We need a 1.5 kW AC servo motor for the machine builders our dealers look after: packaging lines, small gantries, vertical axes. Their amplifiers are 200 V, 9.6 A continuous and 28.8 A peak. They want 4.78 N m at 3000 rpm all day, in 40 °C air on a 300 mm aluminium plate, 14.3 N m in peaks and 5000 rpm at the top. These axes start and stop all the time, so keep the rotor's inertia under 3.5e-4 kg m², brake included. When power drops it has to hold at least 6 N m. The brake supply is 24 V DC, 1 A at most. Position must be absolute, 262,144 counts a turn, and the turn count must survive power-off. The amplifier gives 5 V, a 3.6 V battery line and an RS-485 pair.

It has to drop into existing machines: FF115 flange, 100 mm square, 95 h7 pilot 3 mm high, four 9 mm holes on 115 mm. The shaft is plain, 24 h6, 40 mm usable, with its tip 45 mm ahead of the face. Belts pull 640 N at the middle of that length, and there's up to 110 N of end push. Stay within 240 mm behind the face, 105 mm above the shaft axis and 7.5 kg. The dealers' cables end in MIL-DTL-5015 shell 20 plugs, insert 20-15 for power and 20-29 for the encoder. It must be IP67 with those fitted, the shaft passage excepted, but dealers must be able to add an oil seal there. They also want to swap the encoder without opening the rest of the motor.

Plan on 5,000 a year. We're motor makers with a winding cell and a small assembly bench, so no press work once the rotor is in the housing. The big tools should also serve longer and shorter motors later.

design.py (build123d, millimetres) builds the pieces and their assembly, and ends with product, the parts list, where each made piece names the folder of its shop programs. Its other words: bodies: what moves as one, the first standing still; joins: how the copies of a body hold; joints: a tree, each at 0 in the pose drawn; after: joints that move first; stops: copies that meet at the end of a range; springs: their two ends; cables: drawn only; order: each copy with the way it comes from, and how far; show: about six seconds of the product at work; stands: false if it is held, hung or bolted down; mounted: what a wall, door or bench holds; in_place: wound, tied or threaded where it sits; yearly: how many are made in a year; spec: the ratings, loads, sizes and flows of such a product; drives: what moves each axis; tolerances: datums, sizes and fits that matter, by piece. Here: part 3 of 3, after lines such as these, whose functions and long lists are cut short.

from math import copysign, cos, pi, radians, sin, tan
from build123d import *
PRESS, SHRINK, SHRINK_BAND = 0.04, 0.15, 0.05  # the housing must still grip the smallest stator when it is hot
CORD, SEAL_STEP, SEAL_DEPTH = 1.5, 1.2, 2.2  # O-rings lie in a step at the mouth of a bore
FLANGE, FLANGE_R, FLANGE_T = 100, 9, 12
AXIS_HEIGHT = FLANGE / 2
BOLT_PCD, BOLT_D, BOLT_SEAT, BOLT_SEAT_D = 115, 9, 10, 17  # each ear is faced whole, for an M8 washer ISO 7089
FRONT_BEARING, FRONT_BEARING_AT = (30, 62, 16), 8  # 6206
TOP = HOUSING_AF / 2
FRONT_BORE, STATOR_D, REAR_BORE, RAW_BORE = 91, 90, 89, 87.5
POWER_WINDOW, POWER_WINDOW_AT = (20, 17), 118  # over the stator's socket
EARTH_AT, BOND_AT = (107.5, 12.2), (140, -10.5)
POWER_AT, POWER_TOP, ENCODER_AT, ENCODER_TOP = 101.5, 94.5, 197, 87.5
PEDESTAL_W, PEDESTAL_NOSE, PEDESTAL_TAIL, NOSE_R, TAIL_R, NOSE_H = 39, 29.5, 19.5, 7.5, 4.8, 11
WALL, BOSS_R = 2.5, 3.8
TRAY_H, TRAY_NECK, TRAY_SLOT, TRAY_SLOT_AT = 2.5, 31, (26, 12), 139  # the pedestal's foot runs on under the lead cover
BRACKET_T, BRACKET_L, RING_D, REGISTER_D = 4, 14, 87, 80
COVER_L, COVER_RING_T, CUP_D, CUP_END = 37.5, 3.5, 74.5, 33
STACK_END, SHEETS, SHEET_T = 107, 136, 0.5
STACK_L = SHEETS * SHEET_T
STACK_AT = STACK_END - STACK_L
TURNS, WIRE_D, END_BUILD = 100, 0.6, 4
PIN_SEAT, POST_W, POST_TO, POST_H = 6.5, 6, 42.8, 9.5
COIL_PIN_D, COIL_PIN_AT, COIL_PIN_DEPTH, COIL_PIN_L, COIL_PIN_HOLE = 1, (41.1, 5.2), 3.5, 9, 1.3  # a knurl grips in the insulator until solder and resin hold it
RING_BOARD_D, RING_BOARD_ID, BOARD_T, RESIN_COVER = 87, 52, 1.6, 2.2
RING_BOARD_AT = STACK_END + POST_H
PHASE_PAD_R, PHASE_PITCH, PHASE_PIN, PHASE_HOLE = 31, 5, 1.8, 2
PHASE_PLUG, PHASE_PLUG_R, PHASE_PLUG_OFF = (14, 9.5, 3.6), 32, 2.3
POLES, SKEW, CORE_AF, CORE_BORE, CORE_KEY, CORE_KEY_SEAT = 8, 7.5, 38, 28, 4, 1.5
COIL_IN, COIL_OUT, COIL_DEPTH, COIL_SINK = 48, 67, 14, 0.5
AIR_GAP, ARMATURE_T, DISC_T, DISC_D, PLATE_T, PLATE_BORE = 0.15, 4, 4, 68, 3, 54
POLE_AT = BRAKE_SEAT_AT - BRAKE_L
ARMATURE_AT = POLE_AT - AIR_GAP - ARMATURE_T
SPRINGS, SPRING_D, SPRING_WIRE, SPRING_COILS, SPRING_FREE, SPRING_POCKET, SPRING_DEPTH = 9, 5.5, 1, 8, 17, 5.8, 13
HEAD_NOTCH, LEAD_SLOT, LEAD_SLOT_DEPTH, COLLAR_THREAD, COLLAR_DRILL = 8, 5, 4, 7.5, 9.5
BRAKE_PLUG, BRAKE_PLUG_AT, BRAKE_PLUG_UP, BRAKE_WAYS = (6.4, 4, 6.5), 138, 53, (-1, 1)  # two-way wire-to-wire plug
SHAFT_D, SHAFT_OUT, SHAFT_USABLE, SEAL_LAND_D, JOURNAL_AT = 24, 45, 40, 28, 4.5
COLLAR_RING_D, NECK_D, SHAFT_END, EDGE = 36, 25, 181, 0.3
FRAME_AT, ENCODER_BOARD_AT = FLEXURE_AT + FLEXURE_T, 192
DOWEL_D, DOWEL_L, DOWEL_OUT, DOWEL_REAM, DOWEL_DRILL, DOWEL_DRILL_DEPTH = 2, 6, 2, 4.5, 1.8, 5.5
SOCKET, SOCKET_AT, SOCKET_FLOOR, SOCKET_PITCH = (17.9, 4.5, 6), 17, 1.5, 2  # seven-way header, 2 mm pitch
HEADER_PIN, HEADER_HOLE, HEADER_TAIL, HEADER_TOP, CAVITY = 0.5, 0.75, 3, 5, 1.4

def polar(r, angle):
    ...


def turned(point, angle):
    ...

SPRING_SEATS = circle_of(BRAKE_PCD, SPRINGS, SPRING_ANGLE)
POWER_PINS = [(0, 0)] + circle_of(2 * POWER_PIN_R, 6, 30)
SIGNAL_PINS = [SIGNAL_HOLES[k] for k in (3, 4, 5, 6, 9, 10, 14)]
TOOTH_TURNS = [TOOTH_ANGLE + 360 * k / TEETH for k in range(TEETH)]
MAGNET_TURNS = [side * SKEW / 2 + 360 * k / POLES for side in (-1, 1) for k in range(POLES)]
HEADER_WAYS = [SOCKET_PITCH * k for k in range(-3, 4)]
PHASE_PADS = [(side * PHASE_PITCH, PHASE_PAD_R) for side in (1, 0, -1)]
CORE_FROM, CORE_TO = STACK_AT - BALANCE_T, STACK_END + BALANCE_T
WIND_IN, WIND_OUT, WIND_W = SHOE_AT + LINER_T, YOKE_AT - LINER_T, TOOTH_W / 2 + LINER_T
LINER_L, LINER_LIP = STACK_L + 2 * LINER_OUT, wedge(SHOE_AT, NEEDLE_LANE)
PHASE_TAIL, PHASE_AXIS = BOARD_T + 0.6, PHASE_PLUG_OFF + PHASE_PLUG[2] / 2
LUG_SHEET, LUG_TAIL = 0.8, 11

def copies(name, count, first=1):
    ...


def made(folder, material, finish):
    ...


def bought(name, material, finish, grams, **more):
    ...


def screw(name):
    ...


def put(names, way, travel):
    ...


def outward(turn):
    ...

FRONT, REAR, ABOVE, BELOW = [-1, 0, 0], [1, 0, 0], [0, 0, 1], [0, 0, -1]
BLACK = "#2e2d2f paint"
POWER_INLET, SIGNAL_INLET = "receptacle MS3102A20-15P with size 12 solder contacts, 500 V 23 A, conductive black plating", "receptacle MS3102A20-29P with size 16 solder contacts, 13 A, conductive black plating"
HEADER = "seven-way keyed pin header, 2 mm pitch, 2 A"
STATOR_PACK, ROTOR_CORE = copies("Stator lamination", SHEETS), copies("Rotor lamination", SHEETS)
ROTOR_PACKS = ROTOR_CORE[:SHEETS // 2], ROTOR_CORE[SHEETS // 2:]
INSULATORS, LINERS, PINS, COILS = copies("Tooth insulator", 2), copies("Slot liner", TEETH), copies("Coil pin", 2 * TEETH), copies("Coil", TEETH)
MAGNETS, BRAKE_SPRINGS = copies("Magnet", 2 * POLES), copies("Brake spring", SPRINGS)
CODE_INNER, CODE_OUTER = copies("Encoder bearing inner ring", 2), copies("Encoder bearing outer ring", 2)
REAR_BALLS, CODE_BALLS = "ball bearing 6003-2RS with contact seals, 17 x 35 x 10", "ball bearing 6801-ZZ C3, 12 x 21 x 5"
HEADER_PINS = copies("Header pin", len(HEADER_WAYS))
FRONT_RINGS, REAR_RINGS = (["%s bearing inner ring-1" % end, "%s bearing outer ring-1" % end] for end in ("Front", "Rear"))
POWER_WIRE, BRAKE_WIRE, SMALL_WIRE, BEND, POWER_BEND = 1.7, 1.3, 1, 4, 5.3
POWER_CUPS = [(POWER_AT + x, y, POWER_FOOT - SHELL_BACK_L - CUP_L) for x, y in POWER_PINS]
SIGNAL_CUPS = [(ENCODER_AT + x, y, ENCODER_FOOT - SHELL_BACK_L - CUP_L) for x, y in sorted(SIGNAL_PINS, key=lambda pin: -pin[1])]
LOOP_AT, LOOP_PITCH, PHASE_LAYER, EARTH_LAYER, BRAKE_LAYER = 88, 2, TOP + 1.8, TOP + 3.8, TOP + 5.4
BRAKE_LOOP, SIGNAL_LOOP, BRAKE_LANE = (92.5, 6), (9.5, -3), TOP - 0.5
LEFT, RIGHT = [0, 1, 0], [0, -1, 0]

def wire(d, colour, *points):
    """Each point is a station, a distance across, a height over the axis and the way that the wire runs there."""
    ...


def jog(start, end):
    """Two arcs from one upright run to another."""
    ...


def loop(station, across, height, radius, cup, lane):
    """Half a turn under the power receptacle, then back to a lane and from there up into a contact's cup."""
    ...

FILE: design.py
def coil_ends():
    """Each end leaves its coil over the insulator's ring, and is wrapped round a pin."""
    ends, station = [], STACK_END + PIN_SEAT + WIRE_D
    for turn in TOOTH_TURNS:
        for side in (-1, 1):
            spots = [turned((x, side * COIL_PIN_AT[1]), turn) for x in (WIND_OUT, COIL_PIN_AT[0] - COIL_PIN_D / 2)]
            ends.append(wire(WIRE_D, "copper", *[(station, y, z, outward(turn)) for y, z in spots]))
    return ends


def phase_leads():
    """From the plug forward through the window, under the pedestal's back wall, and up into its room."""
    riser, top = RING_BOARD_AT + BOARD_T + PHASE_AXIS, PHASE_PLUG_R + PHASE_PLUG[1]
    return [wire(POWER_WIRE, f"{colour} plastic", (riser, y, top, ABOVE), (riser - POWER_BEND, y, top + POWER_BEND, FRONT), (POWER_WINDOW_AT - POWER_WINDOW[0] / 2, y, PHASE_LAYER, FRONT),
                 *loop(LOOP_AT, 0, PHASE_LAYER, radius, cup, -radius))
            for colour, (y, _), cup, radius in zip(("black", "white", "red"), PHASE_PADS[::-1], POWER_CUPS[4:], [POWER_BEND + k * LOOP_PITCH for k in range(3)])]


def earth_lead():
    return wire(POWER_WIRE, "green plastic", (EARTH_AT[0] - LUG_TAIL, EARTH_AT[1], TOP + 2, FRONT), *loop(LOOP_AT - 2, 4, EARTH_LAYER, POWER_BEND, POWER_CUPS[0], -1))


def brake_leads():
    """From the coil up its slot to the plug under the lead cover; from the socket along the window, above the phases, to the receptacle."""
    slot, tail, low = POLE_AT + LEAD_SLOT_DEPTH / 2, BRAKE_PLUG_AT + SOCKET_FLOOR + BRAKE_PLUG[2], BRAKE_PLUG_UP - 2 * BEND - 1
    wall, leads = POWER_AT + PEDESTAL_TAIL - WALL, []
    for y, cup, radius, back in zip(BRAKE_WAYS, (POWER_CUPS[2], POWER_CUPS[1]), (BEND, BEND + 1.4), (BRAKE_LOOP[1] - BEND, POWER_CUPS[1][1])):
        lane = y + PHASE_PITCH
        leads += [wire(BRAKE_WIRE, "yellow plastic", (slot, y, COIL_OUT / 2 - 0.1, ABOVE), (slot, y, low - BEND, ABOVE), (slot + BEND, y, low, REAR), (tail, y, low, REAR),
                       (tail + BEND + 0.5, y, (low + BRAKE_PLUG_UP) / 2, ABOVE), (tail, y, BRAKE_PLUG_UP, FRONT)),
                  wire(BRAKE_WIRE, "yellow plastic", (BRAKE_PLUG_AT, y, BRAKE_PLUG_UP, FRONT), (TRAY_SLOT_AT - TRAY_SLOT[0] / 2 + 1, (y + lane) / 2, BRAKE_LANE, FRONT), (wall, lane, BRAKE_LANE, FRONT),
                       (wall - 10, lane + 3, BRAKE_LAYER, FRONT), *loop(*BRAKE_LOOP, BRAKE_LAYER, radius, cup, back))]
    return leads


def signal_leads():
    """Down from the plug, round half a turn behind the board, and up the tower."""
    tip, plug_end = (ENCODER_BOARD_AT + BOARD_T + more for more in (HEADER_TOP, SOCKET_FLOOR + SOCKET[2]))
    (across, height), down, up = SIGNAL_LOOP, plug_end + BEND, plug_end + BEND + 2.4
    return [wire(SMALL_WIRE, f"{colour} plastic", (tip, y, SOCKET_AT, REAR), (plug_end, y, SOCKET_AT, REAR), (down, y, SOCKET_AT - BEND, BELOW), (down, y, height, BELOW),
                 ((down + up) / 2, across, height - across + y, LEFT), *jog((up, 2 * across - y, height), (up, -y, CUP_D / 2 - 3))[:2], *jog((up, -y, CUP_D / 2 - 3), cup))
            for colour, cup, y in zip(("red", "black", "orange", "brown", "blue", "white", "grey"), SIGNAL_CUPS, HEADER_WAYS)]


def stacked(sheets):
    return [{"put": sheets[:1]}, *[put(sheet, REAR, 5) for sheet in sheets[1:]]]


product = {
    "name": "AC servo motor 1.5 kW, 3000 rpm, with holding brake and 18-bit absolute encoder",
    "yearly": 5000,
    "pieces": {
        "Housing": made("housing", "aluminium 6063-T6", BLACK),
        "Front flange": made("front_flange", "aluminium A380", BLACK),
        "Rear bracket": made("rear_bracket", "aluminium A380", BLACK),
        "Encoder cover": made("encoder_cover", "aluminium A380", BLACK),
        "Pedestal": made("pedestal", "aluminium A380", BLACK),
        "Lead cover": made("lead_cover", "aluminium A380", BLACK),
        "Shaft": made("shaft", "steel C45", "polished steel"),
        "Bearing retainer": made("bearing_retainer", "mild steel S235", "zinc steel"),
        "Stator lamination": made("stator_lamination", "electrical steel M400-50A", "steel"),
        "Slot liner": made("slot_liner", "PET", "white plastic"),  # polyester film between two fleeces, class F
        "Tooth insulator": made("tooth_insulator", "PBT-GF30 V0", "#e4dcc4 plastic"),
        "Connection board": made("connection_board", "FR4", "green"),
        "Rotor lamination": made("rotor_lamination", "electrical steel M400-50A", "steel"),
        "Balance plate": made("balance_plate", "aluminium 6061-T6", "aluminium"),
        "Brake hub": made("brake_hub", "sintered steel", "blackened steel"),
        "Brake body": made("brake_body", "mild steel S235", "zinc steel"),
        "Brake spring": made("brake_spring", "spring steel", "steel"),
        "Armature": made("armature", "mild steel S235", "blackened steel"),
        "Friction disc": made("friction_disc", "bakelite", "#5a4632 plastic"),  # a phenolic friction compound, 0.35 on dry steel and 0.25 at the least
        "Brake collar": made("brake_collar", "free-cutting steel 11SMnPb30", "zinc steel"),
        "Brake plate": made("brake_plate", "mild steel S235", "blackened steel"),
        "Encoder frame": made("encoder_frame", "aluminium A380", "aluminium"),
        "Encoder flexure": made("encoder_flexure", "stainless spring steel 301", "stainless steel"),
        "Encoder hub": made("encoder_hub", "stainless steel 303", "stainless steel"),
        "Encoder board": made("encoder_board", "FR4", "green"),
        "Pedestal gasket": made("pedestal_gasket", "rubber NBR", "black rubber"),
        "Lead cover gasket": made("lead_cover_gasket", "rubber NBR", "black rubber"),
        "Front bearing inner ring": bought("ball bearing 6206-2RZ, 30 x 62 x 16", "bearing steel", "steel", 60),
        "Front bearing outer ring": bought("ball bearing 6206-2RZ, 30 x 62 x 16", "bearing steel", "steel", 140),
        "Rear bearing inner ring": bought(REAR_BALLS, "bearing steel", "steel", 13),
        "Rear bearing outer ring": bought(REAR_BALLS, "bearing steel", "steel", 26),  # its seals keep the lining's dust from the encoder
        "Encoder bearing inner ring": bought(CODE_BALLS, "bearing steel", "steel", 2.2),
        "Encoder bearing outer ring": bought(CODE_BALLS, "bearing steel", "steel", 3.8),
        "Board dowel": {"bought": f"ISO2338 {DOWEL_D}x{DOWEL_L}"},
        "Bearing snap ring": bought("circlip DIN 471 30 x 1.5", "spring steel", "blackened steel", 3.3, flexible=True),
        "Hub snap ring": bought("circlip DIN 471 20 x 1.2", "spring steel", "blackened steel", 1.3, flexible=True),
        "Wave washer": bought("bearing preload wave washer 29 x 34 x 0.4, free height 3", "spring steel", "blackened steel", 1, flexible=True),
        "Key": bought("parallel key DIN 6885 A 6 x 6 x 10", "steel C45", "steel", 2.5),
        "Coil": bought(f"enamelled copper wire {WIRE_D}, class F, {TURNS} turns", "copper", "copper", 44),
        "Coil pin": bought(f"tinned terminal pin {COIL_PIN_D} x {COIL_PIN_L} with a knurled shank", "brass", "tin", 0.06),
        "Stator resin": bought("filled epoxy casting resin, class F, 1 W/m K", "epoxy", "#3a3a3a plastic", 130),
        "Phase socket": bought("three-way keyed board socket, right angle, 5 mm pitch, 300 V 15 A, 30 A peak", "PBT-GF30 V0", "white plastic", 2.5),
        "Phase plug": bought("three-way keyed crimp plug, 5 mm pitch, 300 V 15 A, 30 A peak", "PBT-GF30 V0", "white plastic", 1.5),
        "Magnet": bought("neodymium magnet N45UH, crowned, 14.4 x 4 x 33.5", "NdFeB", "nickel", 11.5),
        "Magnet wrap": bought("glass banding tape with epoxy, class F", "glass fibre", "#d9c98f plastic", 4.5),
        "Brake coil": bought("potted brake coil 24 V DC 18 W", "copper", "copper", 140),
        "Code disc": bought("reflective glass code disc 40 x 14 x 1, 1024 lines and a code track for 18 bits", "glass", "chrome", 2.8),
        "Count magnet": bought("bonded ring magnet 13 x 8 x 1.2, magnetised across", "NdFeB", "dark grey", 0.7),
        "Photodiode array": bought("reflective encoder sensor 3.3 V, LED and photodiode array in one package", "glass", "black plastic", 0.4),
        "Temperature sensor": bought("temperature sensor 3.3 V in SOT-23, for 150 C", "epoxy", "black plastic", 0.01),
        "Encoder socket": bought(HEADER, "PA6", "white plastic", 0.5),
        "Encoder plug": bought("seven-way keyed crimp plug, 2 mm pitch", "PA6", "white plastic", 0.5),
        "Header pin": bought(HEADER, "brass", "tin", 0.01),
        "Brake socket": bought("two-way keyed wire-to-wire socket, 2 mm pitch, 2 A", "PA6", "white plastic", 0.1),
        "Brake plug": bought("two-way keyed crimp plug, 2 mm pitch, 2 A", "PA6", "white plastic", 0.1),
        "Power receptacle": bought(POWER_INLET, "aluminium", BLACK, 34),
        "Encoder receptacle": bought(SIGNAL_INLET, "aluminium", BLACK, 34),
        "Power contact": bought(POWER_INLET, "brass", "silver", 1.1),
        "Signal contact": bought(SIGNAL_INLET, "brass", "silver", 0.5),
        "Receptacle gasket": bought("flange gasket for shell 20, 1 thick", "silicone", "black rubber", 1),
        "Earth terminal": bought("ring terminal M4, 1.5 mm2", "copper", "tin", 0.8),
        "Flange seal": {"bought": f"ORING {FRONT_BORE}x{CORD}", "material": "rubber NBR"},
        "Bracket seal": {"bought": f"ORING {REAR_BORE}x{CORD}", "material": "rubber NBR"},
        "Cover seal": {"bought": f"ORING {REGISTER_D}x{CORD}", "material": "rubber NBR"},
        "Spring washer": bought("spring washer DIN 127 B M3", "spring steel", "zinc steel", 0.1),

        "Earth washer": bought("spring washer DIN 127 B M4", "spring steel", "zinc steel", 0.2),
        "Bonding washer": bought("serrated lock washer DIN 6798 A M4", "spring steel", "zinc steel", 0.2),
        "Sealing washer": bought("self-centring bonded seal M4, 7 x 1, with NBR lip", "steel", "zinc steel", 0.2),
        "Warning label": bought("hot-surface warning label ISO 7010 W017, self-adhesive polyester for 150 C", "PET", "yellow plastic", 0.1),
        # Machine screws without a spring washer have a thread-locking patch.
        # The retainer's screws are tightened to 0.8 N m, the centre bolt to 1 N m, those over flat gaskets to 0.35 N m.
        "Tie screw": screw("ISO4762 M5x16"),
        "Retainer screw": screw("ISO4762 M4x25"),
        "Brake screw": screw("ISO4762 M4x25"),
        "Plate screw": screw("ISO10642 M3x16"),
        "Centre bolt": screw("ISO4762 M4x12"),
        "Cover screw": screw("ISO4762 M3x10"),
        "Frame screw": screw("ISO7045 M3x6"),
        "Board screw": screw("ISO7045 M3x8"),
        "Pedestal screw": screw("ISO7045 M3x30"),
        "Lead cover screw": screw("ISO7045 M3x12"),
        "Receptacle screw": screw("ISO7045 M3x10"),
        "Earth screw": screw("ISO7045 M4x6"),
        "Bonding screw": screw("ISO7045 M4x10"),
    },
    "bodies": {
        "frame": ["Housing-1"],
        "rotor": ["Shaft-1", FRONT_RINGS[0], REAR_RINGS[0], *CODE_INNER, "Bearing snap ring-1", *ROTOR_CORE, *MAGNETS, "Magnet wrap-1", *copies("Balance plate", 2), "Key-1", "Brake hub-1",
                  "Hub snap ring-1", "Friction disc-1", "Encoder hub-1", "Code disc-1", "Count magnet-1", "Centre bolt-1"],  # the friction disc also floats along its hub
        "armature": ["Armature-1"],
    },
    "joins": [
        *[[sheet, after, "press"] for pack in (STATOR_PACK, *ROTOR_PACKS) for sheet, after in zip(pack, pack[1:])],  # peg in pit
        *[[sheet, "Housing-1", "press"] for sheet in STATOR_PACK],  # the housing is shrunk on at 160 C
        *[[sheet, "Shaft-1", "press"] for sheet in ROTOR_CORE],
        *[[name, "Shaft-1", "press"] for name in (*copies("Balance plate", 2), FRONT_RINGS[0], REAR_RINGS[0])],
        *[[name, f"Balance plate-{k // POLES + 1}", "glue"] for k, name in enumerate(MAGNETS)],  # each is bedded in epoxy on the pack under it as well
        *[["Magnet wrap-1", name, "glue"] for name in MAGNETS],
        *[[name, INSULATORS[1], "press"] for name in PINS],
        *[[name, "Connection board-1", "solder"] for name in (*PINS, "Phase socket-1")],
        *[["Stator resin-1", name, "glue"] for name in ("Housing-1", *INSULATORS, *COILS)],
        *[[coil, liner, "glue"] for coil, liner in zip(COILS, LINERS)],  # the resin soaks in between
        ["Brake coil-1", "Brake body-1", "glue"],
        ["Code disc-1", "Encoder hub-1", "glue"],
        ["Count magnet-1", "Encoder hub-1", "glue"],
        *[[name, "Encoder frame-1", "glue"] for name in CODE_OUTER],  # epoxy for 150 C, cured at 60 C once the preload is set
        *[[name, "Encoder frame-1", "press"] for name in copies("Board dowel", 2)],
        *[[name, "Encoder hub-1", "press"] for name in CODE_INNER],  # the front ring is pressed on to a preload of 10 N
        ["Photodiode array-1", "Encoder board-1", "solder"],
        ["Temperature sensor-1", "Encoder board-1", "solder"],
        *[[name, "Encoder board-1", "solder"] for name in HEADER_PINS],
        *[[name, "Encoder socket-1", "press"] for name in HEADER_PINS],
        ["Encoder plug-1", "Encoder socket-1", "press"],  # friction-lock ribs hold all three plugs
        ["Phase plug-1", "Phase socket-1", "press"],
        ["Brake plug-1", "Brake socket-1", "press"],
        ["Warning label-1", "Housing-1", "glue"],
    ],
    "tolerances": {  # the stator's shrink fit
        "Housing": {"features": [{"at": [0, -STATOR_D / 2, STACK_AT + STACK_L / 2 - FLANGE_T], "size": "JS6"}]},
        "Stator lamination": {"features": [{"at": [*polar((STATOR_D + SHRINK) / 2, 45), SHEET_T / 2], "size": [-SHRINK_BAND, SHRINK_BAND]}]},
    },
    "joints": [
        {"name": "shaft", "type": "hinge", "on": "frame", "moves": "rotor", "at": [FRONT_BEARING_AT, 0, AXIS_HEIGHT], "axis": REAR, "after": {"brake": AIR_GAP}},
        {"name": "brake", "type": "slide", "on": "frame", "moves": "armature", "at": [ARMATURE_AT, 0, AXIS_HEIGHT], "axis": REAR, "range": [0, AIR_GAP]},  # the brake's coil pulls it, the springs push it back
    ],
    "stops": [
        {"joint": "brake", "at": 0, "between": ["Armature-1", "Friction disc-1"]},
        {"joint": "brake", "at": AIR_GAP, "between": ["Armature-1", "Brake body-1"]},
    ],
    "springs": [{"copy": name, "from": ["armature", [POLE_AT - AIR_GAP, x, AXIS_HEIGHT + y]], "to": ["frame", [POLE_AT + SPRING_DEPTH, x, AXIS_HEIGHT + y]]} for name, (x, y) in zip(BRAKE_SPRINGS, SPRING_SEATS)],
    "drives": [
        {"joint": "shaft", "by": [STATOR_PACK[SHEETS // 4], MAGNETS[0]], "rated": 4.78, "peak": 14.3, "speed": 30000, "brake": True},  # 3000 rpm rated, 5000 at most
    ],
    # The amplifier, the brake's supply and relay, the battery and the stop button stand in the machine's cabinet; the stop button removes the phases and opens the brake's relay.
    # Phases U, V, W: amplifier's bridge, 200 V, 9.6 A rated, 28.8 A peak; three power contacts, AWG 16 ETFE leads, plug and socket, connection board, 24 pins and coil ends.
    # Earth: one power contact, AWG 16 lead, ring terminal on bare metal of the housing. The bonding screw draws the pedestal onto a serrated washer, metal on metal.
    # Brake: relay, 24 V DC, 0.75 A; two power contacts, 0.14 mm2 leads with two layers of ETFE for 600 V, plug under the lead cover, coil.
    # Fuses and overload protection are the amplifier's.
    # Encoder: amplifier, 5 V, 0.05 A, battery 3.6 V, RS-485 pair and shield; seven signal contacts, harness, plug, encoder board, which watches both supplies.
    "cables": [*phase_leads(), *coil_ends(), earth_lead(), *brake_leads(), *signal_leads()],
    "order": [
        # The three packs leave their dies locked together, counted to height within 0.25.
        {"group": "stator pack", "steps": stacked(STATOR_PACK)},
        {"group": "front pack", "steps": stacked(ROTOR_PACKS[0])},
        {"group": "rear pack", "steps": stacked(ROTOR_PACKS[1])},
        {"group": "pinned insulator", "steps": [{"put": INSULATORS[1:]}, put(PINS, REAR, 5)]},
        {"group": "phase board", "steps": [{"put": ["Connection board-1"]}, put("Phase socket-1", REAR, 5)]},
        {"group": "stator", "steps": [
            {"put": ["@stator pack"]},
            put(LINERS, REAR, LINER_L),
            put(INSULATORS[0], FRONT, 10),
            put("@pinned insulator", REAR, 10),
            {"put": COILS, "in_place": "wound"},  # the needle wraps each end round its pin
            put("@phase board", REAR, 10)]},
        {"group": "rotor", "steps": [
            {"put": ["Shaft-1"]},
            *[put(name, REAR, SHAFT_END - CORE_FROM + 5) for name in ("Balance plate-1", "@front pack", "@rear pack", "Balance plate-2")],
            *[put(name, outward(turn), 10) for name, turn in zip(MAGNETS, MAGNET_TURNS)],
            {"put": ["Magnet wrap-1"], "in_place": "wound"},
            put("Bearing retainer-1", FRONT, 80),
            put(FRONT_RINGS, FRONT, 75),
            put("Bearing snap ring-1", FRONT, 60),
            put("Key-1", ABOVE, 20),
            put("Brake hub-1", REAR, 70),
            put("Hub snap ring-1", REAR, 60),
            put(REAR_RINGS, REAR, 30),
            put("Flange seal-1", FRONT, 70),
            put("Front flange-1", FRONT, 75),
            put(copies("Sealing washer", 3), FRONT, 10),
            put(copies("Retainer screw", 3), FRONT, 35)]},
        {"group": "brake", "steps": [
            {"put": ["Brake body-1"]},
            put("Brake coil-1", FRONT, 20),
            put(BRAKE_SPRINGS, FRONT, 20),
            put(copies("Brake collar", 3), FRONT, 10),
            put("Armature-1", FRONT, 12),
            put("Friction disc-1", FRONT, 10),  # on a square mandrel, a corner toward the lead slot; the springs then keep it so
            put("Brake plate-1", FRONT, 10),
            put(copies("Plate screw", 3), FRONT, 20)]},
        {"group": "rear end", "steps": [
            {"put": ["Rear bracket-1"]},
            put("Wave washer-1", FRONT, 25),
            put("Bracket seal-1", FRONT, 20),
            put("@brake", FRONT, 10),
            put(copies("Brake screw", 3), FRONT, 45)]},
        {"group": "electronics", "steps": [{"put": ["Encoder board-1"]}, put("Photodiode array-1", FRONT, 5), put("Temperature sensor-1", REAR, 5), put(["Encoder socket-1", *HEADER_PINS], REAR, 5)]},
        {"group": "encoder", "steps": [
            {"put": ["Encoder frame-1"]},
            put(copies("Board dowel", 2), REAR, 10),
            put([CODE_INNER[1], CODE_OUTER[1]], REAR, 15),
            put("Encoder hub-1", REAR, 25),
            put([CODE_INNER[0], CODE_OUTER[0]], FRONT, 10),
            put("Code disc-1", REAR, 10),  # turned under a microscope, and nudged until its track runs true within 0.003
            put("Count magnet-1", REAR, 10),
            put("@electronics", REAR, 10),
            put(copies("Board screw", 3), REAR, 15),  # the unit is then run against a master, and stores what error is left
            put("Encoder flexure-1", FRONT, 5),
            put(copies("Frame screw", 2), FRONT, 10)]},
        {"put": ["Housing-1"]},
        put("@stator", FRONT, 120),
        {"put": ["Stator resin-1"], "in_place": "poured"},  # round a mandrel, which also shuts the window and the socket's mouth
        put("@rotor", FRONT, 175),
        put(copies("Tie screw", 4), FRONT, 25),
        # Slid on by hand with the brake on, its leads drawn ahead through the window: the bearing guides the disc, and the shaft is turned until the hub's square drops in.
        put("@rear end", REAR, 65),
        put(copies("Tie screw", 4, 5), REAR, 25),
        put("Phase plug-1", ABOVE, 25),
        put("Earth terminal-1", ABOVE, 10),
        put("Earth washer-1", ABOVE, 10),
        put("Earth screw-1", ABOVE, 10),
        put("Bonding washer-1", ABOVE, 10),
        put("Pedestal gasket-1", ABOVE, 10),
        put("Pedestal-1", ABOVE, 10),
        put("Earth washer-2", ABOVE, 10),
        put("Bonding screw-1", ABOVE, 15),
        put("Receptacle gasket-1", ABOVE, 10),
        put(["Power receptacle-1", *copies("Power contact", len(POWER_PINS))], ABOVE, 20),
        put(copies("Spring washer", 4), ABOVE, 25),
        put(copies("Pedestal screw", 4), ABOVE, 50),
        # It hangs on its four leads under the cover.
        {"group": "brake coupler", "steps": [{"put": ["Brake socket-1"]}, put("Brake plug-1", REAR, 10)]},
        put("@brake coupler", ABOVE, 10),
        put("Lead cover gasket-1", ABOVE, 10),
        put("Lead cover-1", ABOVE, 50),
        put(copies("Spring washer", 4, 5), ABOVE, 10),
        put(copies("Lead cover screw", 4), ABOVE, 20),
        put("Warning label-1", ABOVE, 10),
        put("@encoder", REAR, 20),
        put("Centre bolt-1", REAR, 25),
        put(copies("Frame screw", 2, 3), REAR, 30),  # the wheel's angle to the magnets is then measured, and stored in the encoder
        put("Encoder plug-1", REAR, 10),
        put("Cover seal-1", REAR, 30),
        put("Encoder cover-1", REAR, 35),
        put(copies("Cover screw", 4), REAR, 45),
        put("Receptacle gasket-2", ABOVE, 10),
        put(["Encoder receptacle-1", *copies("Signal contact", len(SIGNAL_PINS))], ABOVE, 20),
        put(copies("Spring washer", 4, 9), ABOVE, 25),
        put(copies("Receptacle screw", 4), ABOVE, 30),
    ],
    "show": [
        {"move": {"brake": AIR_GAP}, "seconds": 0.5},
        {"move": {"shaft": 1080}, "seconds": 2.5},
        {"move": {"shaft": 990}, "seconds": 0.6},
        {"move": {"shaft": 0}, "seconds": 2},
        {"move": {"brake": 0}, "seconds": 0.5},
    ],
    # IP67 holds with plugs fitted, and not at the shaft's passage
    "spec": {"grams": 6800, "size": [261.5, 100, 144.5], "volts": 200, "watts": 1500, "ip": 67, "mates": [["Front flange-1", f"PCD {BOLT_PCD}"]],
             "loads": [{"on": "Shaft-1", "newtons": 640, "way": BELOW, "at": [SHAFT_USABLE / 2 - SHAFT_OUT, 0, AXIS_HEIGHT]},
                       {"on": "Shaft-1", "newtons": 110, "way": REAR, "at": [-SHAFT_OUT, 0, AXIS_HEIGHT]},
                       {"joint": "shaft", "newton_metres": 14.3}]},
    "stands": False,
    "mounted": ["Front flange-1"],
}
